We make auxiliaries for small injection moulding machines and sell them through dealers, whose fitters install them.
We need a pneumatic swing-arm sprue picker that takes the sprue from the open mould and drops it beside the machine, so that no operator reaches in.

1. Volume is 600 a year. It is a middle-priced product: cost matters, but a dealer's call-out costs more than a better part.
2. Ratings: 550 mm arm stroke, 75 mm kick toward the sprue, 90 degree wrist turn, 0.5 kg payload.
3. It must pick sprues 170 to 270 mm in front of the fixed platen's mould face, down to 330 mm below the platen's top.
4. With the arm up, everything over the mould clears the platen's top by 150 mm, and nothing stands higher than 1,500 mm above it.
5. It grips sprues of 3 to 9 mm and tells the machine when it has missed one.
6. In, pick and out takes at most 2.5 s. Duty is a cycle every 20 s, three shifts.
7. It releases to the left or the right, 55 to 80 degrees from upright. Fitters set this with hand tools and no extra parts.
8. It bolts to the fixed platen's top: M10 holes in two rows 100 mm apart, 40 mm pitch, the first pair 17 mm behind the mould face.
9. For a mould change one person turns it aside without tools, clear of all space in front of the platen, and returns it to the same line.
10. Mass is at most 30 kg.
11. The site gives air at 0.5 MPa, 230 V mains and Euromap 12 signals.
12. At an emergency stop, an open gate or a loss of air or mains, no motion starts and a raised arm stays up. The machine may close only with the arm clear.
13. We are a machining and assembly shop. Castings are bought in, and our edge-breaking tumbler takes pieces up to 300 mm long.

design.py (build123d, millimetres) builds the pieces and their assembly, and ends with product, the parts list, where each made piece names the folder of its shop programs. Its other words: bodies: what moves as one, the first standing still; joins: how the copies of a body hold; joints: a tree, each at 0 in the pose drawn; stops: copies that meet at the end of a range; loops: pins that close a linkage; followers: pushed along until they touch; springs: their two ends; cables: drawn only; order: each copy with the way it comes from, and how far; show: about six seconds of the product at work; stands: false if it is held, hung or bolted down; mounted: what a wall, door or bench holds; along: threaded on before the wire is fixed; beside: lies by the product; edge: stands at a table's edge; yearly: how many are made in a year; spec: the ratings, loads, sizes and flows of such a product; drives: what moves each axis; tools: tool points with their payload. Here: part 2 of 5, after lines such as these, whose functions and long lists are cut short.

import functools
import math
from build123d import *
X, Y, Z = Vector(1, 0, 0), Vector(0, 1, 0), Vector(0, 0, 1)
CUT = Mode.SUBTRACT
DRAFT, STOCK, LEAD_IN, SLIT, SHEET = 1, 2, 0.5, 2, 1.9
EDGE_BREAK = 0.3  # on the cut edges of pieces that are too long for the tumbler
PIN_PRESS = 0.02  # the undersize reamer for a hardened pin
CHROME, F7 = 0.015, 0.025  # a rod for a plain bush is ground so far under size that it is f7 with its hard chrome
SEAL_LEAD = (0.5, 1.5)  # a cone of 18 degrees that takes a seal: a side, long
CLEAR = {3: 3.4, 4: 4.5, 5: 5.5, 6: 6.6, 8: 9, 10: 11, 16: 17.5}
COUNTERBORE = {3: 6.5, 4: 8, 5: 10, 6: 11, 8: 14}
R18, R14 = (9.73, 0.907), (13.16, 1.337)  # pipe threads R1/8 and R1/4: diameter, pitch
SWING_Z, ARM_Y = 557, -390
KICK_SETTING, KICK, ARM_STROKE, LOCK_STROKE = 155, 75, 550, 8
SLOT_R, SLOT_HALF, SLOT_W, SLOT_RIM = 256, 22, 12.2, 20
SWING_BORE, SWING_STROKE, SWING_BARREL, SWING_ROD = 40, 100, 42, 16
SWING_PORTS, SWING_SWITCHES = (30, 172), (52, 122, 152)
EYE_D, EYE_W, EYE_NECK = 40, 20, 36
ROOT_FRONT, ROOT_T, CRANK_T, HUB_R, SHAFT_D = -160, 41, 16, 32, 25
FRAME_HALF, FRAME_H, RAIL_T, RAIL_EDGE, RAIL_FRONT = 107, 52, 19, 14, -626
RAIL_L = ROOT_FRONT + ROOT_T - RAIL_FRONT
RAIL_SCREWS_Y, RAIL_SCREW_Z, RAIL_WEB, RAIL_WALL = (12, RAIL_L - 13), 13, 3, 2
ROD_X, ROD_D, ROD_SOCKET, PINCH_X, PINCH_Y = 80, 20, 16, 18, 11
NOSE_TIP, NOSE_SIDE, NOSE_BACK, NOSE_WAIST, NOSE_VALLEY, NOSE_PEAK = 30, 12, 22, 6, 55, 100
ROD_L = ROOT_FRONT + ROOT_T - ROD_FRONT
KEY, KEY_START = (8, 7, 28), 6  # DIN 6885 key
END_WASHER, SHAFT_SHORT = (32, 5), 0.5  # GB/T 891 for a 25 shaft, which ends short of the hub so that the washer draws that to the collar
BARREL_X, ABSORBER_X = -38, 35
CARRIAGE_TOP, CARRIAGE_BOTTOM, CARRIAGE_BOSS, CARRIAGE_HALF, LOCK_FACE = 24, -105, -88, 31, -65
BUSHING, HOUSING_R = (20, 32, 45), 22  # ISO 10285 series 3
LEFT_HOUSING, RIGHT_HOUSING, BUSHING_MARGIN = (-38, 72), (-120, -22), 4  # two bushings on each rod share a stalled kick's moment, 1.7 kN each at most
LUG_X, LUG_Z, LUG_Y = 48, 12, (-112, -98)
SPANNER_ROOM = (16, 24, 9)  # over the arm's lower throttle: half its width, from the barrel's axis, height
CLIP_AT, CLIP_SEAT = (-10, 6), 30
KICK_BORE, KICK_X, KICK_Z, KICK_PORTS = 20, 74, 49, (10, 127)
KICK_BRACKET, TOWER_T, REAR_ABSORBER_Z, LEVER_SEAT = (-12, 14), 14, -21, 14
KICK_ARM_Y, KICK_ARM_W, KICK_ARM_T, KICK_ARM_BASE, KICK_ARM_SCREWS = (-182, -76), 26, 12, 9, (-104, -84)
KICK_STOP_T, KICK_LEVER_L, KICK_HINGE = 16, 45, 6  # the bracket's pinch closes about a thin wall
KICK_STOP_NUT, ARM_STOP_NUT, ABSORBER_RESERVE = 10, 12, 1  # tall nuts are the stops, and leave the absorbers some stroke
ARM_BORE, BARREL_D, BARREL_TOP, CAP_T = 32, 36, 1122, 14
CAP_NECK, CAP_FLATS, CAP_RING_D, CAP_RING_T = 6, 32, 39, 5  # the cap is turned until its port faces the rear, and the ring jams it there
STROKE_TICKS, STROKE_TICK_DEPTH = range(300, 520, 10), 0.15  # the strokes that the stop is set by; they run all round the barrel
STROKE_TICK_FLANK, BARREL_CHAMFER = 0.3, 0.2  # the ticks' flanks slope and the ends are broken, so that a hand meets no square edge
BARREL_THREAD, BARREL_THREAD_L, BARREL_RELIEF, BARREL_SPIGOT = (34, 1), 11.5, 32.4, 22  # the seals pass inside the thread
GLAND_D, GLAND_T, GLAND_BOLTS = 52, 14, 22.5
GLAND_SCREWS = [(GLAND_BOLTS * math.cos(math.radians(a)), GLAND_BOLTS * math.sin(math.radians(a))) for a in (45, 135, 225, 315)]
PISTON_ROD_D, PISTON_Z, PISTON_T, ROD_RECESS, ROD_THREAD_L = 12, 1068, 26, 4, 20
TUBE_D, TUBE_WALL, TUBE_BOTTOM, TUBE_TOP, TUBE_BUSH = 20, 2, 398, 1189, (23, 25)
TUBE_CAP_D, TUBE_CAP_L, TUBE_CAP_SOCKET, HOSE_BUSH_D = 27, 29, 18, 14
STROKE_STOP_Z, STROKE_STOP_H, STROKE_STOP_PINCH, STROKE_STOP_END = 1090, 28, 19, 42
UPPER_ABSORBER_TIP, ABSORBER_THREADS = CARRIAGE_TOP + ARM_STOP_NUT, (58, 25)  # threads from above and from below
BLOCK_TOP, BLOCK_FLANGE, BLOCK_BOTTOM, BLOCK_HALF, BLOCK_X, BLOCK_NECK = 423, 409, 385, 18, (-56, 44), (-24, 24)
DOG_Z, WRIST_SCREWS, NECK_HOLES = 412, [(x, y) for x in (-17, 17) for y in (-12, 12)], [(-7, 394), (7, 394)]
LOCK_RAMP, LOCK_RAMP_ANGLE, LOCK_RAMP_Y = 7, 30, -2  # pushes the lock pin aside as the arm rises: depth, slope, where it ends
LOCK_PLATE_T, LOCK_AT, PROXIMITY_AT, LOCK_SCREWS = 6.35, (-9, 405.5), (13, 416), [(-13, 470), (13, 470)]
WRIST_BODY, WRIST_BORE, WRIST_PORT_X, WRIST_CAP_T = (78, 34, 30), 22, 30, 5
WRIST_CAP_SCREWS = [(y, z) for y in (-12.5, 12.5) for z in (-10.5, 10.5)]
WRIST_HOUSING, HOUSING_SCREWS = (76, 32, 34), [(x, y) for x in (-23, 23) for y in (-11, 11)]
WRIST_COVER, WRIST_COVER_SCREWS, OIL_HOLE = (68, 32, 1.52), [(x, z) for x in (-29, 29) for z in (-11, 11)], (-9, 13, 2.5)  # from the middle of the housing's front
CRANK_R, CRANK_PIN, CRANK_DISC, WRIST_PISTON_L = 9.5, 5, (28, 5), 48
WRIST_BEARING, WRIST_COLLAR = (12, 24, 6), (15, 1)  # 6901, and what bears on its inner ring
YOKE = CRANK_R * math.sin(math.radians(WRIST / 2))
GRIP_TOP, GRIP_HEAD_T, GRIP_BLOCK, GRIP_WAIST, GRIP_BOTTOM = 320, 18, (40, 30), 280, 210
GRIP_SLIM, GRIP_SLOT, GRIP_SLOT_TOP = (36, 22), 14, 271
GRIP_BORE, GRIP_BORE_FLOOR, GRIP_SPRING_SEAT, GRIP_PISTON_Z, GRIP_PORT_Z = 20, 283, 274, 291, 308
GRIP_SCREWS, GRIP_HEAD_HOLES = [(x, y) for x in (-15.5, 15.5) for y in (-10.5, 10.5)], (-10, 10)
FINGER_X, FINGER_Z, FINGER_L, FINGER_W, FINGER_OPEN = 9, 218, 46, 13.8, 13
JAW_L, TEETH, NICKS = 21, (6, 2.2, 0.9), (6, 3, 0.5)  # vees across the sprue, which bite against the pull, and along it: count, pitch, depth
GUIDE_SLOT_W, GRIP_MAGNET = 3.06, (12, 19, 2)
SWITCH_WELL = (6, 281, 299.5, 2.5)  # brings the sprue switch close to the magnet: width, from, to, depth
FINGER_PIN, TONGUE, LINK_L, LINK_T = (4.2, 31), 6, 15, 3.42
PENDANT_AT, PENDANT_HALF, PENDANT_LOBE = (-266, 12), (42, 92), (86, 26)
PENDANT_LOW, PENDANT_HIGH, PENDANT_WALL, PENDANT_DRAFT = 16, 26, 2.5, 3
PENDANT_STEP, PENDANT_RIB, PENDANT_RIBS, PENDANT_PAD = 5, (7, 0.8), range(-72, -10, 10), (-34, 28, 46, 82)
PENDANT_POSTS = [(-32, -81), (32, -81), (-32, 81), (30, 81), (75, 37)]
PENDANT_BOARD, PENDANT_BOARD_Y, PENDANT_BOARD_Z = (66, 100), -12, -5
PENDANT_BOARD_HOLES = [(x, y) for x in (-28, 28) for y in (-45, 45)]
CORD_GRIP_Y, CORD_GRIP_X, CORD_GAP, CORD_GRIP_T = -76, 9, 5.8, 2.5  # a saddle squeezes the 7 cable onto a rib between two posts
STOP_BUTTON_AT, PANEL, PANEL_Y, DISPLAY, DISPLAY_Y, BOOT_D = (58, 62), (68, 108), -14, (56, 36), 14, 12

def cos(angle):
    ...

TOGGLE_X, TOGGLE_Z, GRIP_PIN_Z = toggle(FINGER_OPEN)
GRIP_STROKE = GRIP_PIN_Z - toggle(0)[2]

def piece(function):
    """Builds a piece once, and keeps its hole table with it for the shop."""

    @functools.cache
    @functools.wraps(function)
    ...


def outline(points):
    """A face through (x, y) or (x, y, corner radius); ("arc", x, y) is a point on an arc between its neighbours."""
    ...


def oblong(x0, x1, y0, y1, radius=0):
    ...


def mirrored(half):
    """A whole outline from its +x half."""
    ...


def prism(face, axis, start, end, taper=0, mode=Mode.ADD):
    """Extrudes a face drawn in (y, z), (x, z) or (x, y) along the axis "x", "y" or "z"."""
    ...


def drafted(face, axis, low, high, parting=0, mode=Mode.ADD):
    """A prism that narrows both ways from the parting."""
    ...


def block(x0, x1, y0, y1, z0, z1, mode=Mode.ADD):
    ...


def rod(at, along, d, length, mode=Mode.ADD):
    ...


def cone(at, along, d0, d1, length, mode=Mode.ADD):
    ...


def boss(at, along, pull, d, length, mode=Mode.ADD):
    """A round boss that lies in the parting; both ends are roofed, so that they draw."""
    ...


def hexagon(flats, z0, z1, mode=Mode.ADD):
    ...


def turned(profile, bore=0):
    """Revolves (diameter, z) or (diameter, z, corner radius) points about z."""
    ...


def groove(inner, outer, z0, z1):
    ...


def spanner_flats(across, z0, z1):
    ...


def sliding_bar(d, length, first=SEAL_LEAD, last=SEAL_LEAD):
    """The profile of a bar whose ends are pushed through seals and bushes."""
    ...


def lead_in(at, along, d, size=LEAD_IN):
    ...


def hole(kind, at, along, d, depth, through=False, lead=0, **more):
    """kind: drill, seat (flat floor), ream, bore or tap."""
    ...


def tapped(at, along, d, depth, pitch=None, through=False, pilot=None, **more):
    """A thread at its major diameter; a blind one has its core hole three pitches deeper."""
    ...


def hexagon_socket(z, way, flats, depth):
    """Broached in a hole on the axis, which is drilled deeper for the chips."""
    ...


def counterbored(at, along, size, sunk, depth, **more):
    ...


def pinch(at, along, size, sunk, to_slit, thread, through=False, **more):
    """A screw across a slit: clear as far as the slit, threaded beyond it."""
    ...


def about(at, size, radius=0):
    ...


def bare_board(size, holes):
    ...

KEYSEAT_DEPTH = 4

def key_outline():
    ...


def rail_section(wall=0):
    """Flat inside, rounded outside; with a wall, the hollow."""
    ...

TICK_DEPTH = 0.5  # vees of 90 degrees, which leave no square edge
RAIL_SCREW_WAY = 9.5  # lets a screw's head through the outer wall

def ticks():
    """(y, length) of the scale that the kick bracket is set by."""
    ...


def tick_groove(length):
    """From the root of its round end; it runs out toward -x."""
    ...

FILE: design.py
@piece
def make_side_rail():
    with BuildPart() as rail:
        prism(rail_section(), "y", 0, RAIL_L)
        prism(rail_section(RAIL_WALL), "y", 0, RAIL_L, mode=CUT)
        chamfer(rail.faces().filter_by(Axis.Y).edges(), EDGE_BREAK)
        for y in RAIL_SCREWS_Y:
            for z in (-RAIL_SCREW_Z, RAIL_SCREW_Z):
                hole("drill", (RAIL_T, y, z), -X, RAIL_SCREW_WAY, 6)
                hole("drill", (RAIL_WEB, y, z), -X, CLEAR[5], RAIL_WEB, True)
        hole("ream", (RAIL_T, RAIL_SCREWS_Y[0], 0), -X, 4, RAIL_T, True)
        for y, length in ticks():
            add(Pos(length, y, FRAME_H / 2 - TICK_DEPTH) * tick_groove(length), mode=CUT)
    return rail.part


GUIDE_ROD = sliding_bar(ROD_D - 0.01, ROD_L, (0.75, 2), (0.75, 2))  # g6 linear shaft


@piece
def make_guide_rod():
    with BuildPart() as guide:
        turned(GUIDE_ROD)
    return guide.part


@functools.cache
def nose_casting():
    """From the rails' end faces; stock on the back and on the tongues' sides."""
    high, side = FRAME_H / 2, FRAME_HALF + RAIL_T
    top = [(NOSE_PEAK, high, 8), (NOSE_VALLEY, 0, 25)]
    with BuildPart() as casting:
        face = outline(mirrored([(FRAME_HALF + RAIL_EDGE, -high, 3), ("arc", side, 0), (FRAME_HALF + RAIL_EDGE, high, 3), *top]))
        prism(face, "y", 0, -NOSE_TIP - 5, DRAFT)
        prism(face, "y", 0, NOSE_BACK + STOCK, DRAFT)
        back = [(side + 2, STOCK), (FRAME_HALF + STOCK + 1, STOCK), (FRAME_HALF + STOCK, NOSE_BACK + STOCK), (ROD_X - 18, NOSE_BACK + STOCK), (ROD_X - 40, NOSE_WAIST + 2, 30)]
        plan = [(-side - 2, -NOSE_SIDE), ("arc", 0, -NOSE_TIP), (side + 2, -NOSE_SIDE), *mirrored(back)]
        prism(outline(plan), "z", -50, 50, mode=Mode.INTERSECT)
        fillet(casting.faces().filter_by(GeomType.CYLINDER).sort_by(SortBy.AREA)[-1].edges(), 2.5)
    return casting.part


@piece
def make_nose():
    with BuildPart() as nose:
        add(nose_casting())
        block(-150, 150, NOSE_BACK, 50, -50, 50, CUT)
        for way in (-1, 1):
            block(way * FRAME_HALF, way * 150, 0, 50, -50, 50, CUT)
            hole("bore", (way * ROD_X, NOSE_BACK, 0), -Y, ROD_D, ROD_SOCKET, lead=0.3)
            tapped((way * ROD_X, NOSE_BACK - ROD_SOCKET / 2, -FRAME_H / 2), Z, 6, FRAME_H / 2 - 9, through=True)
            for z in (-RAIL_SCREW_Z, RAIL_SCREW_Z):
                tapped((way * FRAME_HALF, RAIL_SCREWS_Y[0], z), -way * X, 5, 10)
            hole("ream", (way * FRAME_HALF, RAIL_SCREWS_Y[0], 0), -way * X, 4, 9)
    return nose.part


# ---------------------------------------------------------------- carriage and kick

BUSHING_GROOVE = (33.7, 1.3)  # DIN 472 for a 32 bore


def bushing_rows():
    """For each housing: its x, its ends, and where its bushings start and end."""
    for x, (y0, y1) in ((-ROD_X, LEFT_HOUSING), (ROD_X, RIGHT_HOUSING)):
        yield x, y0, y1, y0 + BUSHING_MARGIN, y1 - BUSHING_MARGIN


BUSHING_SPACER_L, BUSHING_SPACER_BORE = LEFT_HOUSING[1] - LEFT_HOUSING[0] - 2 * (BUSHING_MARGIN + BUSHING[2]), 26
BUSHING_SPACER = sliding_bar(BUSHING[1] - 0.2, BUSHING_SPACER_L - 0.1, (LEAD_IN, LEAD_IN), (LEAD_IN, LEAD_IN))


@piece
def make_bushing_spacer():
    with BuildPart() as spacer:
        turned(BUSHING_SPACER, BUSHING_SPACER_BORE)
    return spacer.part


@functools.cache
def carriage_casting():
    """The outside as cast, parted at the guide rods' plane."""
    top, half = CARRIAGE_TOP + STOCK, CARRIAGE_HALF
    with BuildPart() as casting:
        plan = [(-ROD_X, LEFT_HOUSING[1] - 4), (-ROD_X, LEFT_HOUSING[0] + 4), (LOCK_FACE + 8, LEFT_HOUSING[0] + 4, 4), (LOCK_FACE + 14, -half - 1, 4), (28, -half - 1, 8), (ROD_X - 14, -66, 6),
                (ROD_X - 14, LUG_Y[1], 3), (LUG_X - 12, LUG_Y[1], 4), (LUG_X - 12, LUG_Y[0] - STOCK, 4), (ROD_X + 8, LUG_Y[0] - STOCK, 3), (ROD_X + 8, RIGHT_HOUSING[1] - 5, 3),
                (54, RIGHT_HOUSING[1] - 5, 3), (54, 20, 8), (24, 20, 4), (20, half + 1, 6), (LOCK_FACE + 12, half + 1, 8), (LOCK_FACE + 4, LEFT_HOUSING[1] - 4, 4)]
        drafted(outline(plan), "z", -14, top)
        prism(oblong(LOCK_FACE - STOCK - 2, 18, -half, half, 8), "z", 0, CARRIAGE_BOTTOM - STOCK, DRAFT)
        prism(oblong(0, 53, -17, 17, 10), "z", 0, CARRIAGE_BOSS - STOCK, DRAFT)
        for x, y0, y1, *_ in bushing_rows():
            boss((x, y0 - STOCK, 0), Y, Z, 2 * HOUSING_R, y1 - y0 + 2 * STOCK)
    return casting.part


@functools.cache
def carriage_cores():
    with BuildPart() as cores:
        cone((BARREL_X, 0, 0), Z, 31, 29.5, CARRIAGE_TOP + 18)
        cone((BARREL_X, 0, 0), -Z, 31, 26.5, 20 - CARRIAGE_BOTTOM)
        for x, y0, y1, *_ in bushing_rows():
            boss((x, y0 - 20, 0), Y, Z, 26, y1 - y0 + 40)
    return cores.part


LOCK_PAD_TOP = -74


def spanner_room():
    half, near, _ = SPANNER_ROOM
    return oblong(BARREL_X - half, BARREL_X + half, near, CARRIAGE_HALF + 10, 5)


@piece
def make_carriage():
    height = CARRIAGE_TOP - CARRIAGE_BOTTOM
    with BuildPart() as carriage:
        add(carriage_casting())
        block(-150, 150, -150, 150, CARRIAGE_TOP, 50, CUT)
        block(-150, 150, -50, 50, CARRIAGE_BOTTOM - 5, CARRIAGE_BOTTOM, CUT)
        block(19, 60, -20, 20, CARRIAGE_BOSS - 5, CARRIAGE_BOSS, CUT)
        block(LOCK_FACE - 10, LOCK_FACE, -50, 50, CARRIAGE_BOTTOM, LOCK_PAD_TOP, CUT)
        prism(spanner_room(), "z", CARRIAGE_BOTTOM, CARRIAGE_BOTTOM + SPANNER_ROOM[2], mode=CUT)
        hole("bore", (BARREL_X, 0, CARRIAGE_BOTTOM), Z, BARREL_D + 0.1, height, True, LEAD_IN)
        hole("ream", (0, 0, CARRIAGE_BOTTOM), Z, TUBE_BUSH[0], height, True, LEAD_IN)
        tapped((ABSORBER_X, 0, CARRIAGE_TOP), -Z, 14, ABSORBER_THREADS[0], 1.5, pilot=CARRIAGE_TOP - CARRIAGE_BOSS)
        tapped((ABSORBER_X, 0, CARRIAGE_BOSS), Z, 14, ABSORBER_THREADS[1], 1.5)
        for x, y in GLAND_SCREWS:
            tapped((BARREL_X + x, y, CARRIAGE_BOTTOM), Z, 4, 10)
        for y, z in LOCK_SCREWS:
            tapped((LOCK_FACE, y, z - SWING_Z), X, 5, 9)
        for y in KICK_ARM_SCREWS:
            tapped((KICK_X, y, CARRIAGE_TOP), -Z, 5, 6.2, pilot=7.5)
        for x, y0, y1, first, last in bushing_rows():
            rod((x, y0, 0), -Y, 2 * HOUSING_R + 1, 30, CUT)
            rod((x, y1, 0), Y, 2 * HOUSING_R + 1, 30, CUT)
            hole("bore", (x, y0, 0), Y, BUSHING[1], y1 - y0, True, LEAD_IN)
            rod((x, first, 0), -Y, *BUSHING_GROOVE, CUT)
            rod((x, last, 0), Y, *BUSHING_GROOVE, CUT)
        hole("seat", (CLIP_AT[0], CLIP_SEAT + 4, CLIP_AT[1]), -Y, 29, 4)
        tapped((CLIP_AT[0] + 4, CLIP_SEAT, CLIP_AT[1]), -Y, 4, 8)
        hole("seat", (LUG_X, LUG_Y[0] - STOCK, LUG_Z), Y, 19, STOCK)
        tapped((LUG_X, LUG_Y[0], LUG_Z), Y, 10, LUG_Y[1] - LUG_Y[0], 1, True)
    return carriage.part


@piece
def make_kick_bracket():
    """About the guide rod's axis, from its front face."""
    x, depth, outer = KICK_X - ROD_X, KICK_BRACKET[1] - KICK_BRACKET[0], FRAME_HALF - ROD_X - 2
    with BuildPart() as bracket:
        shape = [(x - 16, -16, 4), (-10, -31, 4), (10, -31, 4), (outer, -16, 4), (outer, LEVER_SEAT), (x + 16, LEVER_SEAT, 5), (x + 16, KICK_Z), ("arc", x, KICK_Z + 16), (x - 16, KICK_Z)]
        prism(outline(shape + [(x - 16, 7), ("arc", -ROD_D / 2 - KICK_HINGE, 0), (x - 16, -7)]), "y", 0, depth)
        block(-30, 30, TOWER_T, depth, 28, 80, CUT)
        hole("bore", (0, depth, 0), -Y, ROD_D + 0.03, depth, True, LEAD_IN)
        hole("seat", (x, TOWER_T, KICK_Z), -Y, 20.5, TOWER_T, True)
        tapped((0, depth, REAR_ABSORBER_Z), -Y, 10, depth, 1, True)
        block(0, outer, 0, depth, -SLIT / 2, SLIT / 2, CUT)
        pinch((PINCH_X + 1, depth / 2, LEVER_SEAT), -Z, 6, 0, LEVER_SEAT, 11)
    return bracket.part


@piece
def make_kick_stop():
    """A collar on the guide rod, with a lug that the front absorber meets."""
    outer, lug = FRAME_HALF - ROD_X - 2, LUG_X - ROD_X
    with BuildPart() as stop:
        prism(outline([(lug - 8, 2, 3), (-12, -16, 6), (outer, -16, 2), (outer, 19, 2), (lug - 8, 19, 3)]), "y", 0, KICK_STOP_T)
        hole("bore", (0, KICK_STOP_T, 0), -Y, ROD_D + 0.03, KICK_STOP_T, True, LEAD_IN)
        block(0, outer, 0, KICK_STOP_T, -SLIT / 2, SLIT / 2, CUT)
        pinch((PINCH_X - 1, KICK_STOP_T / 2, 19), -Z, 6, 7, 19, 15, True)
    return stop.part


@piece
def make_kick_arm():
    """From the carriage's top, under the kick cylinder's axis."""
    (front, rear), axis = KICK_ARM_Y, KICK_Z - CARRIAGE_TOP
    with BuildPart() as arm:
        shape = [(front, 0, 3), (rear, 0), (rear, KICK_ARM_BASE), (front + KICK_ARM_T, KICK_ARM_BASE, 5), (front + KICK_ARM_T, axis + 14, 2), (front, axis + 14, 4)]
        prism(outline(shape), "x", -KICK_ARM_W / 2, KICK_ARM_W / 2)
        hole("drill", (0, front, axis), Y, CLEAR[8], KICK_ARM_T, True)
        for y in KICK_ARM_SCREWS:
            counterbored((0, y, KICK_ARM_BASE), -Z, 5, 4, KICK_ARM_BASE)
    return arm.part


# ---------------------------------------------------------------- main arm

BARREL_BOTTOM = SWING_Z + CARRIAGE_BOTTOM
BARREL_L = BARREL_TOP - BARREL_BOTTOM
PISTON_ROD_L = PISTON_Z - BLOCK_TOP + 2 * ROD_RECESS
SEAL_W, SEAL_DEPTH, SPIGOT_SEAL = 2.65, 1.7, 16  # groove for a 2 mm O-ring


def seal_groove(bore, z):
    groove(bore - 2 * SEAL_DEPTH, bore + 2, z, z + SEAL_W)


# U-cups: inside, outside, height. A groove is 0.5 wider than its seal
PISTON_CUP, ROD_CUP, WRIST_CUP, GRIP_CUP = (26, ARM_BORE, 3.5), (PISTON_ROD_D, 16, 2.5), (18, WRIST_BORE, 2.5), (16, GRIP_BORE, 2.5)


def cup_span(cup, middle):
    return middle - cup[2] / 2 - 0.25, middle + cup[2] / 2 + 0.25


def cup_groove(cup, middle):
    groove(cup[0], cup[1], *cup_span(cup, middle))


def barrel_spigot(flange, thickness, neck=0):
    """From the barrel's end face."""
    head = [(flange - 1, -neck - thickness), (flange, 0.5 - neck - thickness), (flange, -neck), (BARREL_THREAD[0], -neck)]
    return head + [(BARREL_THREAD[0], 10), (ARM_BORE - 0.1, 11), (ARM_BORE - 0.1, BARREL_SPIGOT - 1), (ARM_BORE - 2, BARREL_SPIGOT)]


def stroke_tick(stroke):
    """The profile of one tick on the barrel; the stop's underside reads it with the arm up."""
    z, half = SWING_Z + UPPER_ABSORBER_TIP - BARREL_BOTTOM + stroke, 0.4 if stroke % 50 else 0.9
    root, mouth = BARREL_D - 2 * STROKE_TICK_DEPTH, half + STROKE_TICK_FLANK
    return [(BARREL_D, z - mouth), (root, z - half), (root, z + half), (BARREL_D, z + mouth)]


ARM_BARREL = sliding_bar(BARREL_D, BARREL_L, (BARREL_CHAMFER, BARREL_CHAMFER), (BARREL_CHAMFER, BARREL_CHAMFER))
BARREL_CORE = (BARREL_THREAD[0] - BARREL_THREAD[1], BARREL_THREAD_L + 2)  # diameter and depth of the thread's core


@piece
def make_arm_barrel():
    with BuildPart() as barrel:
        turned(ARM_BARREL, ARM_BORE)
        for z, way in ((0, Z), (BARREL_L, -Z)):
            tapped((0, 0, z), way, BARREL_THREAD[0], BARREL_THREAD_L, BARREL_THREAD[1], pilot=BARREL_CORE[1])
            cone(Z * z + way * BARREL_CORE[1], way, BARREL_CORE[0], ARM_BORE, SEAL_LEAD[1], CUT)
        for stroke in STROKE_TICKS:
            revolve(Plane.XZ * outline([(d / 2, z) for d, z in stroke_tick(stroke)]), Axis.Z, mode=CUT)
    return barrel.part


BARREL_CAP, ROD_GLAND = barrel_spigot(BARREL_D, CAP_T, CAP_NECK), barrel_spigot(GLAND_D, GLAND_T)
CAP_PORT, CAP_RELIEF, CAP_FLATS_Z = -CAP_NECK - CAP_T / 2, (-CAP_NECK, 1.5 - CAP_NECK), (-CAP_NECK - CAP_T, 8 - CAP_NECK - CAP_T)


@piece
def make_barrel_cap():
    with BuildPart() as cap:
        turned(BARREL_CAP)
        groove(BARREL_RELIEF, BARREL_D, *CAP_RELIEF)
        seal_groove(ARM_BORE, SPIGOT_SEAL)
        hole("seat", (0, 0, BARREL_SPIGOT), -Z, 12, BARREL_SPIGOT + CAP_NECK + CAP_T - 2.5)
        tapped((0, BARREL_D / 2, CAP_PORT), -Y, R18[0], 9, R18[1], pilot=BARREL_D / 2 - 2)
        spanner_flats(CAP_FLATS, *CAP_FLATS_Z)
    return cap.part


CAP_RING = sliding_bar(CAP_RING_D, CAP_RING_T, (0.3, 0.3), (0.3, 0.3))


@piece
def make_cap_lock_ring():
    with BuildPart() as lock:
        turned(CAP_RING, BARREL_THREAD[0])
        spanner_flats(BARREL_D, 0, CAP_RING_T)
    return lock.part


ROD_BUSH, ROD_SEAL_Z, GLAND_DUCT = (14, 15), -4.5, 11
WIPER_GROOVE, WIPER_MOUTH = (18, 1.5 - GLAND_T, 4.5 - GLAND_T), 15  # diameter, from, to


@piece
def make_rod_gland():
    with BuildPart() as gland:
        turned(ROD_GLAND)
        groove(BARREL_RELIEF, BARREL_D, 0, 2)
        seal_groove(ARM_BORE, SPIGOT_SEAL)
        hole("drill", (0, 0, BARREL_SPIGOT), -Z, PISTON_ROD_D + 0.2, BARREL_SPIGOT + GLAND_T, True)
        hole("bore", (0, 0, BARREL_SPIGOT), -Z, *ROD_BUSH, lead=LEAD_IN)
        cup_groove(ROD_CUP, ROD_SEAL_Z)
        groove(PISTON_ROD_D, *WIPER_GROOVE)
        hole("seat", (0, 0, -GLAND_T), Z, WIPER_MOUTH, WIPER_GROOVE[1] + GLAND_T + 1)
        hole("drill", (0, GLAND_DUCT, BARREL_SPIGOT), -Z, 4, BARREL_SPIGOT + GLAND_T / 2)
        tapped((0, GLAND_D / 2, -GLAND_T / 2), -Y, R18[0], 9, R18[1], pilot=14)
        for x, y in GLAND_SCREWS:
            hole("drill", (x, y, -GLAND_T), Z, CLEAR[4], GLAND_T, True)
    return gland.part


ARM_PISTON = [(ARM_BORE - 1.4, 0), (ARM_BORE - 0.4, 0.5), (ARM_BORE - 0.4, PISTON_T - 0.5), (ARM_BORE - 1.4, PISTON_T)]
WEAR_BAND, PISTON_SEALS_Z, PISTON_SCREW_SEAT = (29, 10, 6), (5, 21), 17  # the band's groove: diameter, start, width
ROD_SCREW_HOLE = 8.4  # close, to leave the rod's end a wide seat


@piece
def make_arm_piston():
    with BuildPart() as piston:
        turned(ARM_PISTON)
        for z in PISTON_SEALS_Z:
            cup_groove(PISTON_CUP, z)
        groove(WEAR_BAND[0], 34, WEAR_BAND[1], WEAR_BAND[1] + WEAR_BAND[2])
        hole("seat", (0, 0, PISTON_T), -Z, COUNTERBORE[8], PISTON_T - PISTON_SCREW_SEAT)
        hole("drill", (0, 0, PISTON_SCREW_SEAT), -Z, ROD_SCREW_HOLE, PISTON_SCREW_SEAT, True)
        hole("bore", (0, 0, 0), Z, PISTON_ROD_D + 0.02, ROD_RECESS, lead=LEAD_IN)
    return piston.part


PISTON_ROD = sliding_bar(PISTON_ROD_D - F7 - 2 * CHROME, PISTON_ROD_L, last=(0.3, 0.3))
GUIDE_TUBE = sliding_bar(TUBE_D - F7 - 2 * CHROME, TUBE_TOP - TUBE_BOTTOM)


@piece
def make_piston_rod():
    with BuildPart() as bar:
        turned(PISTON_ROD)
        tapped((0, 0, 0), Z, 8, ROD_THREAD_L)
        tapped((0, 0, PISTON_ROD_L), -Z, 8, ROD_THREAD_L)
    return bar.part


@piece
def make_guide_tube():
    with BuildPart() as tube:
        turned(GUIDE_TUBE, TUBE_D - 2 * TUBE_WALL)
        hole("drill", (0, -TUBE_D / 2, DOG_Z - TUBE_BOTTOM), Y, 4.1, TUBE_D, True)
    return tube.part


TUBE_CAP = [(TUBE_CAP_D - 1, 0), (TUBE_CAP_D, 0.5), (TUBE_CAP_D, TUBE_CAP_L - 2), (TUBE_CAP_D - 4, TUBE_CAP_L)]


@piece
def make_tube_cap():
    with BuildPart() as cap:
        turned(TUBE_CAP)
        hole("drill", (0, 0, 0), Z, HOSE_BUSH_D, TUBE_CAP_L, True)
        hole("bore", (0, 0, 0), Z, TUBE_D + 0.1, TUBE_CAP_SOCKET, lead=LEAD_IN)
        tapped((0, TUBE_CAP_D / 2, TUBE_CAP_SOCKET / 2), -Y, 4, 4, through=True)
    return cap.part


@piece
def make_stroke_stop():
    end = STROKE_STOP_END
    with BuildPart() as stop:
        prism(outline([(-17, -15, 11), (29, -15, 3), (end, -12, 7), (end, 12, 7), (29, 15, 3), (-17, 15, 11)]), "z", 0, STROKE_STOP_H)
        hole("bore", (0, 0, STROKE_STOP_H), -Z, TUBE_D + 0.04, STROKE_STOP_H, True, LEAD_IN)
        lead_in((0, 0, 0), Z, TUBE_D + 0.04)
        block(0, end, -SLIT / 2, SLIT / 2, 0, STROKE_STOP_H, CUT)
        pinch((STROKE_STOP_PINCH, -15, STROKE_STOP_H / 2), Y, 8, 7, 15, 14, True)
    return stop.part


HOSE_EXIT_Z, WRIST_SCREW_GRIP, ROD_NUT_SEAT = 392, 19, BLOCK_FLANGE + 2


@piece
def make_end_block():
    """Joins the piston rod and the guide tube; from its underside."""
    flange, top = BLOCK_FLANGE - BLOCK_BOTTOM, BLOCK_TOP - BLOCK_BOTTOM
    with BuildPart() as end:
        shape = [(BLOCK_NECK[0], 0), (BLOCK_NECK[1], 0), (BLOCK_NECK[1], flange, 5), (BLOCK_X[1], flange), (BLOCK_X[1], top), (BLOCK_X[0], top), (BLOCK_X[0], flange), (BLOCK_NECK[0], flange, 5)]
        prism(outline(shape), "y", -BLOCK_HALF, BLOCK_HALF)
        ramp = [(BLOCK_X[0], top), (BLOCK_X[0], top - LOCK_RAMP / math.tan(math.radians(LOCK_RAMP_ANGLE))), (BLOCK_X[0] + LOCK_RAMP, top)]
        prism(outline(ramp), "y", -BLOCK_HALF, LOCK_RAMP_Y, mode=CUT)
        hole("bore", (0, 0, top), -Z, TUBE_D + 0.03, BLOCK_TOP - TUBE_BOTTOM, lead=LEAD_IN)
        hole("drill", (0, 0, TUBE_BOTTOM - BLOCK_BOTTOM), -Z, 16, TUBE_BOTTOM - BLOCK_BOTTOM, True)
        hole("drill", (0, BLOCK_HALF, HOSE_EXIT_Z - BLOCK_BOTTOM), -Y, 11, BLOCK_HALF - 4)
        hole("bore", (BARREL_X, 0, top), -Z, PISTON_ROD_D + 0.1, ROD_RECESS, lead=LEAD_IN)
        hole("drill", (BARREL_X, 0, top - ROD_RECESS), -Z, ROD_SCREW_HOLE, top - ROD_RECESS - flange, True)
        hole("seat", (BARREL_X, 0, flange), Z, 17, ROD_NUT_SEAT - BLOCK_FLANGE)
        for x, y in WRIST_SCREWS:
            counterbored((x, y, top), -Z, 4, top - WRIST_SCREW_GRIP, top)
        for way in (-1, 1):
            tapped((0, way * BLOCK_HALF, DOG_Z - BLOCK_BOTTOM), -way * Y, 6, 9, through=True)
        for x, z in NECK_HOLES:  # for the bracket of a vacuum switch or nipper
            tapped((x, -BLOCK_HALF, z - BLOCK_BOTTOM), Y, 4, 6)
    return end.part


LOCK_PLATE = (-23, 23, 392, 480)


@piece
def make_lock_plate():
    """Lies flat: x along the kick, y the height above the platen."""
    with BuildPart() as plate:
        prism(oblong(*LOCK_PLATE, 5), "z", 0, LOCK_PLATE_T)
        for at in LOCK_SCREWS:
            hole("drill", (*at, LOCK_PLATE_T), -Z, CLEAR[5], LOCK_PLATE_T, True)
        tapped((*LOCK_AT, LOCK_PLATE_T), -Z, 12, LOCK_PLATE_T, 1, True)
        tapped((*PROXIMITY_AT, LOCK_PLATE_T), -Z, 8, LOCK_PLATE_T, 1, True)
    return plate.part


# ---------------------------------------------------------------- wrist


def wrist_section():
    """Two grooves run along each side."""
    y, z = WRIST_BODY[1] / 2, WRIST_BODY[2] / 2
    side = [(y, -z, 2), *((y + dy, at + dz, 0.5) for at in (-4.5, 4.5) for dy, dz in ((0, -2), (-2, -1.3), (-2, 1.3), (0, 2))), (y, z, 2)]
    return outline(mirrored(side))


CRANK_WINDOW = (-10, 10, 3, 13, 4)  # x and y from and to, and its floor's z


@piece
def make_wrist_body():
    """About the piston's axis."""
    half, high = WRIST_BODY[0] / 2, WRIST_BODY[2] / 2
    with BuildPart() as body:
        prism(wrist_section(), "x", -half, half)
        hole("bore", (half, 0, 0), -X, WRIST_BORE, 2 * half, True, LEAD_IN)
        lead_in((-half, 0, 0), X, WRIST_BORE)
        prism(oblong(*CRANK_WINDOW[:4], 3), "z", -high, CRANK_WINDOW[4], mode=CUT)
        for way in (-1, 1):
            tapped((way * WRIST_PORT_X, 0, high), -Z, 5, 7, through=True)
            for y, z in WRIST_CAP_SCREWS:
                tapped((way * half, y, z), -way * X, 3, 7)
        for x, y in WRIST_SCREWS:
            tapped((x, y, high), -Z, 4, 7, pilot=8.5)
        for x, y in HOUSING_SCREWS:
            tapped((x, y, -high), Z, 4, 6, pilot=7.3)
    return body.part


WRIST_CAP_BOSS = WRIST_BODY[0] / 2 - WRIST_PISTON_L / 2 - YOKE
WRIST_CAP_SPIGOT = [(WRIST_BORE - 0.06, 0), (WRIST_BORE - 0.06, 5.5), (WRIST_BORE - 1, 6), (9, 6), (9, WRIST_CAP_BOSS)]
WRIST_CAP_SEAL = 1.6


@piece
def make_wrist_cap():
    y, z = WRIST_BODY[1] / 2, WRIST_BODY[2] / 2
    with BuildPart() as cap:
        turned(WRIST_CAP_SPIGOT)
        seal_groove(WRIST_BORE, WRIST_CAP_SEAL)
        prism(oblong(-y, y, -z, z, 2), "z", -WRIST_CAP_T, 0)
        for at in WRIST_CAP_SCREWS:
            hole("drill", (*at, -WRIST_CAP_T), Z, CLEAR[3], WRIST_CAP_T, True)
    return cap.part


WRIST_NECK, YOKE_W, WRIST_SEAL = 7.5, CRANK_PIN + 0.06, 19
WRIST_SPLIT, WRIST_STUD, WRIST_SOCKET = 15, 7, (4, 4)  # where the piston's end screws on; its stud's length; the key's flats and depth
WRIST_RELIEF = (4.6, WRIST_SPLIT - 1.5, WRIST_SPLIT)


def wrist_land(d, start, end):
    return [(across, start + z) for across, z in sliding_bar(d, end - start, (LEAD_IN, LEAD_IN), (LEAD_IN, LEAD_IN))]


WRIST_PISTON = wrist_land(WRIST_BORE - 0.1, -WRIST_PISTON_L / 2, WRIST_SPLIT)

WRIST_PISTON_END = [(4.6, WRIST_SPLIT - WRIST_STUD), (6, WRIST_SPLIT - WRIST_STUD + 0.7), (6, WRIST_SPLIT), *wrist_land(WRIST_BORE - 0.3, WRIST_SPLIT, WRIST_PISTON_L / 2)]


@piece
def make_wrist_piston():
    """A spool: the crank pin runs in its middle groove."""
    with BuildPart() as piston:
        turned(WRIST_PISTON)
        groove(WRIST_NECK, WRIST_BORE, -YOKE_W / 2, YOKE_W / 2)
        cup_groove(WRIST_CUP, -WRIST_SEAL)
        tapped((0, 0, WRIST_SPLIT), -Z, 6, WRIST_STUD + 1.5, pilot=WRIST_STUD + 3.5)
        hexagon_socket(-WRIST_PISTON_L / 2, 1, *WRIST_SOCKET)
    return piston.part


@piece
def make_wrist_piston_end():
    """Carries the second seal in from the other end of the bore. It is a little smaller than the piston, which alone guides."""
    with BuildPart() as end:
        turned(WRIST_PISTON_END)
        groove(WRIST_RELIEF[0], 7, *WRIST_RELIEF[1:])
        cup_groove(WRIST_CUP, WRIST_SEAL)
        hexagon_socket(WRIST_PISTON_L / 2, -1, *WRIST_SOCKET)
    return end.part


CRANK_RECESS, HOUSING_SCREW_GRIP = 7, 25


@piece
def make_wrist_housing():
    """From its underside."""
    x, y, height = WRIST_HOUSING[0] / 2, WRIST_HOUSING[1] / 2, WRIST_HOUSING[2]
    with BuildPart() as housing:
        prism(oblong(-x, x, -y, y, 4), "z", 0, height)
        hole("seat", (0, 0, height), -Z, CRANK_DISC[0] + 1, CRANK_RECESS)
        hole("drill", (0, 0, height - CRANK_RECESS), -Z, WRIST_BEARING[1] - 3, height - CRANK_RECESS, True)
        for z, way in ((height - CRANK_RECESS, -Z), (0, Z)):
            hole("bore", (0, 0, z), way, WRIST_BEARING[1] - 0.02, WRIST_BEARING[2], lead=0.3)
        for at in HOUSING_SCREWS:
            counterbored((*at, 0), Z, 4, height - HOUSING_SCREW_GRIP, height)
        for u, v in WRIST_COVER_SCREWS:
            tapped((u, -y, height / 2 + v), Y, 3, 6)
        hole("drill", (OIL_HOLE[0], -y, height / 2 + OIL_HOLE[1]), Y, OIL_HOLE[2], 7, True)  # oils the crank, and vents the room between the seals
    return housing.part


@piece
def make_wrist_cover():
    with BuildPart() as cover:
        prism(about((0, 0), WRIST_COVER, 2), "z", 0, WRIST_COVER[2])
        with Locations(*WRIST_COVER_SCREWS):
            Hole(CLEAR[3] / 2)
        with Locations(OIL_HOLE[:2]):
            Hole(OIL_HOLE[2] / 2)
    return cover.part


HOUSING_BOTTOM = BLOCK_BOTTOM - WRIST_BODY[2] - WRIST_HOUSING[2]
CRANK_Z = BLOCK_BOTTOM - WRIST_BODY[2] - CRANK_RECESS + WRIST_COLLAR[1]
SHAFT_SOCKET, GRIP_SET_SCREW_Z = 15, 313
WRIST_SHAFT_D, WRIST_SHAFT_L = WRIST_BEARING[0], CRANK_Z - HOUSING_BOTTOM + SHAFT_SOCKET - 0.5
WRIST_SEAT = WRIST_COLLAR[1] + WRIST_BEARING[2]  # the upper bearing is pressed on; the lower one slides on, and the gripper's head holds it
WRIST_SHAFT = [(CRANK_DISC[0], -CRANK_DISC[1]), (CRANK_DISC[0], 0), (WRIST_COLLAR[0], 0), WRIST_COLLAR, (WRIST_SHAFT_D, WRIST_COLLAR[1]), (WRIST_SHAFT_D, WRIST_SEAT),
               (WRIST_SHAFT_D - 0.01, WRIST_SEAT + 1), (WRIST_SHAFT_D - 0.01, WRIST_SHAFT_L - 0.5), (WRIST_SHAFT_D - 1, WRIST_SHAFT_L)]
WRIST_FLAT = (5, CRANK_Z - GRIP_SET_SCREW_Z - 3, CRANK_Z - GRIP_SET_SCREW_Z + 3)  # it faces across the kick: its distance from the axis, from, to


@piece
def make_wrist_shaft():
    """Upside down: the shank points to +z."""
    with BuildPart() as shaft:
        turned(WRIST_SHAFT)
        block(-WRIST_SHAFT_D, -WRIST_FLAT[0], -6, 6, *WRIST_FLAT[1:], CUT)
        hole("ream", (YOKE, -YOKE, -CRANK_DISC[1]), Z, CRANK_PIN - PIN_PRESS, CRANK_DISC[1] + WRIST_COLLAR[1], True, 0.3)
    return shaft.part


# ---------------------------------------------------------------- gripper

GRIP_JOINT = GRIP_TOP - GRIP_HEAD_T
GRIP_DUCT_X, GRIP_SWITCH_AT, LEAD_CLIP_AT = 8.5, (14, 287), (7, 310)  # switch and clip sit at the back, where the wrist's turn doesn't lengthen their lead


@piece
def make_gripper_head():
    """Held on the wrist shaft by two set screws, one on its flat. It closes the gripper's bore and takes the air in, so that the seal passes no port."""
    x, y, port = GRIP_BLOCK[0] / 2, GRIP_BLOCK[1] / 2, GRIP_PORT_Z - GRIP_JOINT
    with BuildPart() as head:
        prism(oblong(-x, x, -y, y, 3), "z", 0, GRIP_HEAD_T)
        rod((0, 0, GRIP_HEAD_T), Z, *WRIST_COLLAR)
        hole("bore", (0, 0, GRIP_HEAD_T + WRIST_COLLAR[1]), -Z, WRIST_SHAFT_D, SHAFT_SOCKET, lead=0.3)
        for way, half in ((X, x), (Y, y)):
            tapped(Z * (GRIP_SET_SCREW_Z - GRIP_JOINT) - way * half, way, 5, half - 5, through=True)
        for at in GRIP_SCREWS:
            counterbored((*at, GRIP_HEAD_T), -Z, 3, 4, GRIP_HEAD_T)
        tapped((x, 0, port), -X, 5, 5, pilot=x - GRIP_DUCT_X)
        cone((GRIP_DUCT_X, 0, port), -X, 4.2, 1.2, 0.9, CUT)  # the drill's point
        hole("drill", (GRIP_DUCT_X, 0, 0), Z, 2.5, port + 2.5)
        tapped((LEAD_CLIP_AT[0], y, LEAD_CLIP_AT[1] - GRIP_JOINT), -Y, 3, 6)
        for u in GRIP_HEAD_HOLES:  # for a sprue guide
            tapped((u, -y, port), Y, 3, 5)
    return head.part


FACE_SEAL = (23, 27, 1.15)  # groove for a 1.5 mm O-ring: inside, outside, depth


def guide_slot():
    """The piston's pin runs in it, so that the links can't twist the piston."""
    r, top = GUIDE_SLOT_W / 2, GRIP_PIN_Z - GRIP_JOINT + 0.5
    low = top - GRIP_STROKE - 1
    return outline([(r, low), (r, top), ("arc", 0, top + r), (-r, top), (-r, low), ("arc", 0, low - r)])


def switch_well():
    width, low, high, _ = SWITCH_WELL
    return oblong(-width / 2, width / 2, low - GRIP_JOINT, high - GRIP_JOINT, 2.2)


@piece
def make_gripper_body():
    """From its top face."""
    x, y = GRIP_BLOCK[0] / 2, GRIP_BLOCK[1] / 2
    waist, bottom, slot = GRIP_WAIST - GRIP_JOINT, GRIP_BOTTOM - GRIP_JOINT, GRIP_SLOT_TOP - GRIP_JOINT
    with BuildPart() as body:
        prism(outline(mirrored([(GRIP_SLIM[0] / 2 - 1, bottom, 4), (GRIP_SLIM[0] / 2, waist - 8), (x, waist), (x, 0)])), "y", -y, y)
        side = [(GRIP_SLOT / 2, slot, 5), (GRIP_SLOT / 2, bottom - 1), (GRIP_SLIM[1] / 2, bottom - 1), (GRIP_SLIM[1] / 2, waist - y + GRIP_SLIM[1] / 2), (y, waist), (y, 0)]
        prism(outline(mirrored(side)), "x", -x, x, mode=Mode.INTERSECT)
        hole("seat", (0, 0, 0), -Z, GRIP_SPRING["outer"] + 1, GRIP_JOINT - GRIP_SPRING_SEAT)
        hole("bore", (0, 0, 0), -Z, GRIP_BORE, GRIP_JOINT - GRIP_BORE_FLOOR, lead=0.7)
        hole("ream", (0, 0, GRIP_SPRING_SEAT - GRIP_JOINT), -Z, 6, GRIP_SPRING_SEAT - GRIP_SLOT_TOP, True)
        groove(*FACE_SEAL[:2], -FACE_SEAL[2], 0)
        hole("drill", (-x, 0, GRIP_SPRING_SEAT + 3 - GRIP_JOINT), X, 2, 13)  # vent under the piston
        prism(switch_well(), "y", y - SWITCH_WELL[3], y, mode=CUT)
        tapped((GRIP_SWITCH_AT[0], y, GRIP_SWITCH_AT[1] - GRIP_JOINT), -Y, 3, 6)
        for at in GRIP_SCREWS:
            tapped((*at, 0), -Z, 3, 7)
        prism(guide_slot(), "y", -y, y, mode=CUT)
        for way in (-1, 1):
            hole("ream", (way * FINGER_X, -GRIP_SLIM[1] / 2, FINGER_Z - GRIP_JOINT), Y, 4 - PIN_PRESS, GRIP_SLIM[1], True)
    return body.part


GRIP_ROD_L, GRIP_DISC, GRIP_SEAL_Z = GRIP_PISTON_Z - GRIP_PIN_Z + 4, 7, 4
GRIP_BOSS = GRIP_MAGNET[0] - 0.1  # centres the magnet, and stops the piston
GRIP_PISTON = [(GRIP_BOSS, GRIP_PISTON_Z - GRIP_JOINT), (GRIP_BOSS, -GRIP_DISC), (GRIP_BORE - 1.1, -GRIP_DISC), (GRIP_BORE - 0.1, 0.5 - GRIP_DISC), (GRIP_BORE - 0.1, 0), (5.95, 0), (5.95, GRIP_ROD_L - 0.5), (5, GRIP_ROD_L)]


@piece
def make_gripper_piston():
    """Upside down: the rod points to +z."""
    with BuildPart() as piston:
        turned(GRIP_PISTON)
        cup_groove(GRIP_CUP, -GRIP_SEAL_Z)
        hole("ream", (0, -3, GRIP_PISTON_Z - GRIP_PIN_Z), Y, 3 - PIN_PRESS, 6, True)
    return piston.part


GRIP_SPRING = dict(wire=1.2, outer=16, active_coils=3.5, free_length=28, fitted_length=GRIP_PISTON_Z - GRIP_SPRING_SEAT)  # 20 N open, 32 N shut


@piece
def make_gripper_spring():
    with BuildPart() as spring:
        turned([(GRIP_SPRING["outer"], 0), (GRIP_SPRING["outer"], GRIP_SPRING["fitted_length"])], GRIP_SPRING["outer"] - 2 * GRIP_SPRING["wire"])
    return spring.part


TONGUE_FROM = 21


def vees(count, pitch, depth, middle=0):
    """(place, depth) of each groove of a row on the jaw."""
    return [(middle + (k - (count - 1) / 2) * pitch, depth) for k in range(count)]


JAW_TEETH, JAW_NICKS = vees(*TEETH), vees(*NICKS, JAW_L / 2 - FINGER_L)


@piece
def make_finger():
    """Closed, about its pivot, which lies along z; the jaw faces -x."""
    face, (px, py) = -FINGER_X, FINGER_PIN
    shape = [(face, -FINGER_L), (face + 5, -FINGER_L, 2), (face + 9, -18), (6, -3, 8), (px + 3.8, py), ("arc", px, py + 3.8), (px - 3.8, py), (-6, 0, 8), (face + 3, -20, 8), (face, JAW_L - FINGER_L)]
    with BuildPart() as finger:
        prism(outline(shape), "z", -FINGER_W / 2, FINGER_W / 2)
        for way in (-1, 1):
            block(-10, 15, TONGUE_FROM, 40, way * TONGUE / 2, way * FINGER_W, CUT)
        for row, axis, start, end in ((JAW_TEETH, "y", -FINGER_L, -20), (JAW_NICKS, "z", -FINGER_W, FINGER_W)):
            for at, depth in row:
                prism(outline([(face + depth, at), (face - 0.1, at + depth + 0.1), (face - 0.1, at - depth - 0.1)]), axis, start, end, mode=CUT)
        hole("ream", (0, 0, FINGER_W / 2), -Z, 4.03, FINGER_W, True, 0.3)
        hole("ream", (px, py, TONGUE / 2), -Z, 3 - PIN_PRESS, TONGUE, True, 0.3)
    return finger.part


@piece
def make_toggle_link():
    with BuildPart() as link:
        with BuildSketch():
            with Locations((LINK_L / 2, 0)):
                SlotCenterToCenter(LINK_L, 7)
        extrude(amount=LINK_T)
        for x in (0, LINK_L):
            hole("ream", (x, 0, LINK_T), -Z, 3.03, LINK_T, True)
    return link.part


# ---------------------------------------------------------------- pendant


def pendant_outline(inset=0):
    (x, y), (lobe, start) = PENDANT_HALF, PENDANT_LOBE
    r, head = 12 - inset, inset - x - PENDANT_STEP
    step = [(head, y - inset, r), (head, start + inset / 3, 9 - inset), (inset - x, start + inset / 3 - 8, 6 + inset)]
    return outline([(inset - x, inset - y, r), (x - inset, inset - y, r), (x - inset, start + inset - 8, 8 + inset), (lobe - inset, start + inset, r), (lobe - inset, y - inset, r), *step])


@functools.cache
def pendant_form(height, inset=0):
    """One half, from the parting; a negative height points down."""
    way = math.copysign(1, height)
    with BuildPart() as form:
        prism(pendant_outline(inset), "z", 0, height - way * inset, PENDANT_DRAFT)
        fillet(form.edges().group_by(Axis.Z)[-1 if height > 0 else 0], 4.5 - inset)
    return form.part


@functools.cache
def pendant_skin(height):
    """The outside of one half, with its grip ribs and the raised pad at the head."""
    (d, proud), length = PENDANT_RIB, abs(height) - 6
    with BuildPart() as skin:
        add(pendant_form(height))
        for way in (-1, 1):
            for y in PENDANT_RIBS:
                cone((way * (PENDANT_HALF[0] + proud - d / 2), y, 0), Z * height, d, d - 2 * length * math.tan(math.radians(PENDANT_DRAFT)), length)
        if height > 0:
            prism(oblong(*PENDANT_PAD, 4), "z", height, height + 0.6, 20)
    return skin.part


POST_JOINT = 15.5  # the posts of both halves meet here
PENDANT_SCREW_SEAT = POST_JOINT - 2.5
CORD_GRIP_POSTS = [(way * CORD_GRIP_X, CORD_GRIP_Y, -CORD_GAP / 2) for way in (-1, 1)]


def pendant_shell(height):
    add(pendant_skin(height))
    add(pendant_form(height, PENDANT_WALL), mode=CUT)
    rod((0, -PENDANT_HALF[1] - 1, 0), Y, BOOT_D, 8, CUT)


@piece
def make_pendant_top():
    roof = PENDANT_HIGH - PENDANT_WALL
    with BuildPart() as top:
        pendant_shell(PENDANT_HIGH)
        for x, y in PENDANT_POSTS:
            cone((x, y, POST_JOINT), Z, 5.6, 6, roof + 0.5 - POST_JOINT)
            cone((x, y, POST_JOINT), Z, 2.5, 2.3, roof - POST_JOINT, CUT)
        cone((*STOP_BUTTON_AT, roof), Z, 16.4, 16.2, PENDANT_WALL, CUT)  # 16 mm pilot device
        prism(oblong(-DISPLAY[0] / 2, DISPLAY[0] / 2, DISPLAY_Y - DISPLAY[1] / 2, DISPLAY_Y + DISPLAY[1] / 2, 2), "z", roof, PENDANT_HIGH, PENDANT_DRAFT, CUT)
    return top.part


def pendant_screw_wells():
    with BuildPart() as wells:
        for x, y in PENDANT_POSTS:
            cone((x, y, PENDANT_SCREW_SEAT), -Z, 6.2, 7.2, PENDANT_LOW + PENDANT_SCREW_SEAT)
    return wells.part


@piece
def make_pendant_bottom():
    floor = PENDANT_WALL - PENDANT_LOW
    with BuildPart() as bottom:
        pendant_shell(-PENDANT_LOW)
        for x, y in PENDANT_POSTS:
            cone((x, y, POST_JOINT), -Z, 9.6, 10.8, POST_JOINT + 0.5 - floor)
            cone((x, y, POST_JOINT), -Z, 3.4, 3.2, POST_JOINT - PENDANT_SCREW_SEAT, CUT)
        add(pendant_screw_wells(), mode=CUT)
        prism(about((0, CORD_GRIP_Y), (2 * CORD_GRIP_X, 1.5)), "z", floor - 0.5, -CORD_GAP / 2, DRAFT)
        for x, y, z in [*((x, PENDANT_BOARD_Y + y, PENDANT_BOARD_Z) for x, y in PENDANT_BOARD_HOLES), *CORD_GRIP_POSTS]:
            cone((x, y, z), -Z, 5.8, 6.2, z - floor + 0.5)
            cone((x, y, z), -Z, 2.5, 2.3, z - floor + 0.5, CUT)
    return bottom.part


@piece
def make_pendant_board():
    return bare_board(PENDANT_BOARD, PENDANT_BOARD_HOLES)


# ---------------------------------------------------------------- bought parts

HEAD = {3: (5.5, 2.5), 4: (7, 3), 5: (8.5, 4), 6: (10, 5), 8: (13, 6), 10: (16, 8)}  # ISO 4762: head, key
BUTTON = {3: (5.7, 1.65, 2), 4: (7.6, 2.2, 2.5), 5: (9.5, 2.75, 3)}  # ISO 7380: head, height, key


def shank(d, length):
    end = min(0.12 * d, 0.6)
    return [(d - 2 * end, -length), (d, end - length), (d, 0)]


@piece
def cap_screw(d, length):
    head, key = HEAD[d]
    with BuildPart() as screw:
        turned(shank(d, length) + [(head, 0), (head, 0.9 * d), (0.9 * head, d)])
        hexagon(key, 0.45 * d, d, CUT)
    return screw.part


@piece
def button_screw(d, length):
    head, height, key = BUTTON[d]
    with BuildPart() as screw:
        turned(shank(d, length) + [(head, 0), (head, 0.15 * height), (0.9 * head, 0.4 * height), (0.41 * head, height)])
        hexagon(key, 0.4 * height, height, CUT)
    return screw.part


SUNK_HEAD = (13.44, 3.72)  # ISO 10642 M6: head, depth


@piece
def sunk_screw(length):
    head, depth = SUNK_HEAD
    with BuildPart() as screw:
        turned(shank(6, length)[:2] + [(6, -depth), (head, 0)])
        hexagon(4, -2.5, 0, CUT)
    return screw.part


@piece
def end_washer():
    d, t = END_WASHER
    with BuildPart() as washer:
        add(ring(CLEAR[6], d, t, 0.5))
        lead_in((0, 0, t), -Z, CLEAR[6], (SUNK_HEAD[0] - CLEAR[6]) / 2)
    return washer.part


@piece
def set_screw(d, length, dog=0):
    with BuildPart() as screw:
        turned([(4, -length), (4, dog - length), (d, dog - length), (d, 0)] if dog else shank(d, length))
        hexagon(d / 2, -0.39 * (length - dog), 0, CUT)
    return screw.part


@piece
def tapping_screw(length):
    with BuildPart() as screw:
        turned([(0.6, -length), (2.9, 2.3 - length), (2.9, 0), (5.5, 0), (5.5, 1.4), (3.6, 2.4)])
        block(-1.4, 1.4, -0.35, 0.35, 1.1, 3, CUT)
        block(-0.35, 0.35, -1.4, 1.4, 1.1, 3, CUT)
    return screw.part


@piece
def nut(d, flats, height):
    corners, edge = flats / cos(30) + 0.02, 0.06 * flats
    with BuildPart() as made:
        turned([(flats, 0), (corners, edge), (corners, height - edge), (flats, height)], d)
        hexagon(flats, 0, height, Mode.INTERSECT)
    return made.part


@piece
def lock_nut(d, flats, height):
    with BuildPart() as made:
        add(nut(d, flats, height))
        turned([(0.94 * flats, height), (0.8 * flats, height + 0.3 * d)], d)
    return made.part


@piece
def ring(bore, outside, width, edge=0, mouth=0):
    with BuildPart() as made:
        turned([(outside - 2 * edge, 0), (outside, edge), (outside, width - edge), (outside - 2 * edge, width)] if edge else [(outside, 0), (outside, width)], bore)
        if mouth:
            lead_in((0, 0, 0), Z, bore, mouth)
            lead_in((0, 0, width), -Z, bore, mouth)
    return made.part


def dowel(d, length):
    return ring(0, d, length, 0.1 * d)


def bearing_rings(bore, outside, width, corner=0):
    split = bore + 0.32 * (outside - bore)
    return ring(bore, split, width, 0, corner), ring(split + 0.1, outside, width, 0.3)


@piece
def o_ring(bore, cord):
    with BuildPart() as made:
        Torus((bore + cord) / 2, cord / 2)
    return made.part


@piece
def u_cup(inside, outside, height):
    """About its middle, open toward +z; its lips are drawn as they spring out."""
    a, b, z, lip, spread = inside / 2, outside / 2, height / 2, 0.15 * (outside - inside), 0.15
    section = [(a + 0.1, -z), (b - 0.1, -z), (b + spread, z), (b + spread - lip, z), ((a + b) / 2, 0), (a - spread + lip, z), (a - spread, z)]
    with BuildPart() as cup:
        revolve(Plane.XZ * outline(section), Axis.Z)
    return cup.part


@piece
def rod_wiper():
    a, b, height = PISTON_ROD_D / 2, WIPER_GROOVE[0] / 2, WIPER_GROOVE[2] - WIPER_GROOVE[1] - 0.1
    with BuildPart() as wiper:
        revolve(Plane.XZ * outline([(b + 0.1, 0), (b + 0.1, height), (a + 0.6, height), (a + 0.6, 0.5), (a - 0.2, -1.3), (a + 0.5, -1.3), (a + 1.4, 0)]), Axis.Z)
    return wiper.part


@piece
def circlip(bore, outside, width, gap=8):
    with BuildPart() as clip:
        turned([(outside, 0), (outside, width)], bore)
        block(0, outside, -gap / 2, gap / 2, 0, width, CUT)
    return clip.part


@piece
def parallel_key():
    with BuildPart() as key:
        prism(key_outline(), "x", SHAFT_D / 2 - KEYSEAT_DEPTH, SHAFT_D / 2 - KEYSEAT_DEPTH + KEY[1])
    return key.part


@piece
def shaft_nut():
    with BuildPart() as made:
        turned([(26, 0), (32, 1.5), (32, 6.6), (27, 6.6), (27, 9.6)], 20)
        with PolarLocations(16, 4):
            Box(4, 4, 20, mode=CUT)
    return made.part


@piece
def shoulder_screw():
    with BuildPart() as screw:
        turned(shank(10, 16) + [(11.97, 0), (11.97, 20), (18, 20), (18, 28), (16, 29)])
        hexagon(6, 24, 29, CUT)
    return screw.part


@piece
def swing_cylinder():
    """From its pivot eye."""
    with BuildPart() as cylinder:
        turned([(44, 16), (46, 17), (46, 42), (SWING_BARREL, 42), (SWING_BARREL, 162), (46, 162), (46, 181), (44, 182), (26, 182), (26, 194)])
        prism(outline([(13, 0), (13, 17), (-13, 17), (-13, 0), ("arc", 0, -13)]), "y", -9.8, 9.8)
        rod((0, -10, 0), Y, 12.03, 20, CUT)
        rod((0, 0, 44), Z, SWING_BORE, SWING_STROKE + 16, CUT)
        rod((0, 0, 150), Z, SWING_ROD + 0.06, 50, CUT)
        for z in SWING_PORTS:
            rod((-23, 0, z), X, R18[0], 9, CUT)
    return cylinder.part


SWING_ROD_END = SLOT_R - EYE_NECK + 12


@piece
def swing_rod():
    with BuildPart() as made:
        turned([(SWING_BORE - 0.06, 44), (SWING_BORE - 0.06, 60), (SWING_ROD, 60), (SWING_ROD, SWING_ROD_END - 24), (12, SWING_ROD_END - 24), (12, SWING_ROD_END)])
    return made.part


BAND = (SWING_BARREL, SWING_BARREL + 1.4, 12, 2)  # bore, outside, width, gap


@piece
def band_switch():
    with BuildPart() as switch:
        block(BAND[1] / 2, BAND[1] / 2 + 7, -4, 4, -9, 8)
    return switch.part


KICK_LENGTH = 62 + KICK
KICK_ROD_THREAD = KICK_BRACKET[0] - KICK_ARM_Y[0] - KICK_ARM_T - 8


@piece
def kick_cylinder():
    """From the shoulder of its rear boss."""
    with BuildPart() as cylinder:
        turned([(20, -25), (20, 0), (28, 0), (28, 20), (22, 20), (22, KICK_LENGTH - 20), (28, KICK_LENGTH - 20), (28, KICK_LENGTH), (20, KICK_LENGTH), (20, KICK_LENGTH + 10)])
        rod((0, 0, 26), Z, KICK_BORE, KICK + 10, CUT)
        rod((0, 0, 100), Z, 8.06, 60, CUT)
        for z in KICK_PORTS:
            rod((14, 0, z), -X, R18[0], 8, CUT)
    return cylinder.part


@piece
def kick_rod():
    with BuildPart() as made:
        turned([(KICK_BORE - 0.06, 26), (KICK_BORE - 0.06, 36), (8, 36), (8, KICK_ROD_THREAD + 27)])
    return made.part


LOCK_PORT = -7


@piece
def lock_cylinder():
    with BuildPart() as cylinder:
        prism(oblong(-11, 11, -11, 11, 2), "z", -22, 0)
        turned([(18, -32), (18, -22)])
        turned([(12, 0), (12, LOCK_PLATE_T)])
        rod((0, 0, -12 - LOCK_STROKE), Z, 12, 5 + LOCK_STROKE, CUT)
        rod((0, 0, -10), Z, 6.05, 20, CUT)
        rod((11, 0, LOCK_PORT), -X, 5, 4, CUT)
    return cylinder.part


@piece
def lock_pin():
    tip = BLOCK_X[0] + 6 - LOCK_FACE + LOCK_PLATE_T
    with BuildPart() as pin:
        turned([(11.95, -12), (11.95, -7), (6, -7), (6, tip - 1), (4, tip)])
    return pin.part


ABSORBER_BUTTON = 3.5


def absorber_floor(stroke):
    return -ABSORBER_BUTTON - ABSORBER_RESERVE - stroke - 7


@piece
def absorber(d, length, stroke):
    """From its button's face, as that stands at the stop."""
    with BuildPart() as made:
        turned([(d - 2, -length), (d, 1 - length), (d, -ABSORBER_BUTTON - ABSORBER_RESERVE)])
        rod((0, 0, absorber_floor(stroke)), Z, d - 5, stroke + 3, CUT)
        rod((0, 0, absorber_floor(stroke)), Z, d / 2 - 1.94, length, CUT)
    return made.part


@piece
def absorber_plunger(d, length, stroke):
    low, button = absorber_floor(stroke) + ABSORBER_RESERVE, -ABSORBER_BUTTON
    with BuildPart() as made:
        turned([(d - 5.06, low), (d - 5.06, low + 3), (d / 2 - 2, low + 3), (d / 2 - 2, button), (d - 4, button), (d - 4, -0.5), (d - 5, 0)])
    return made.part
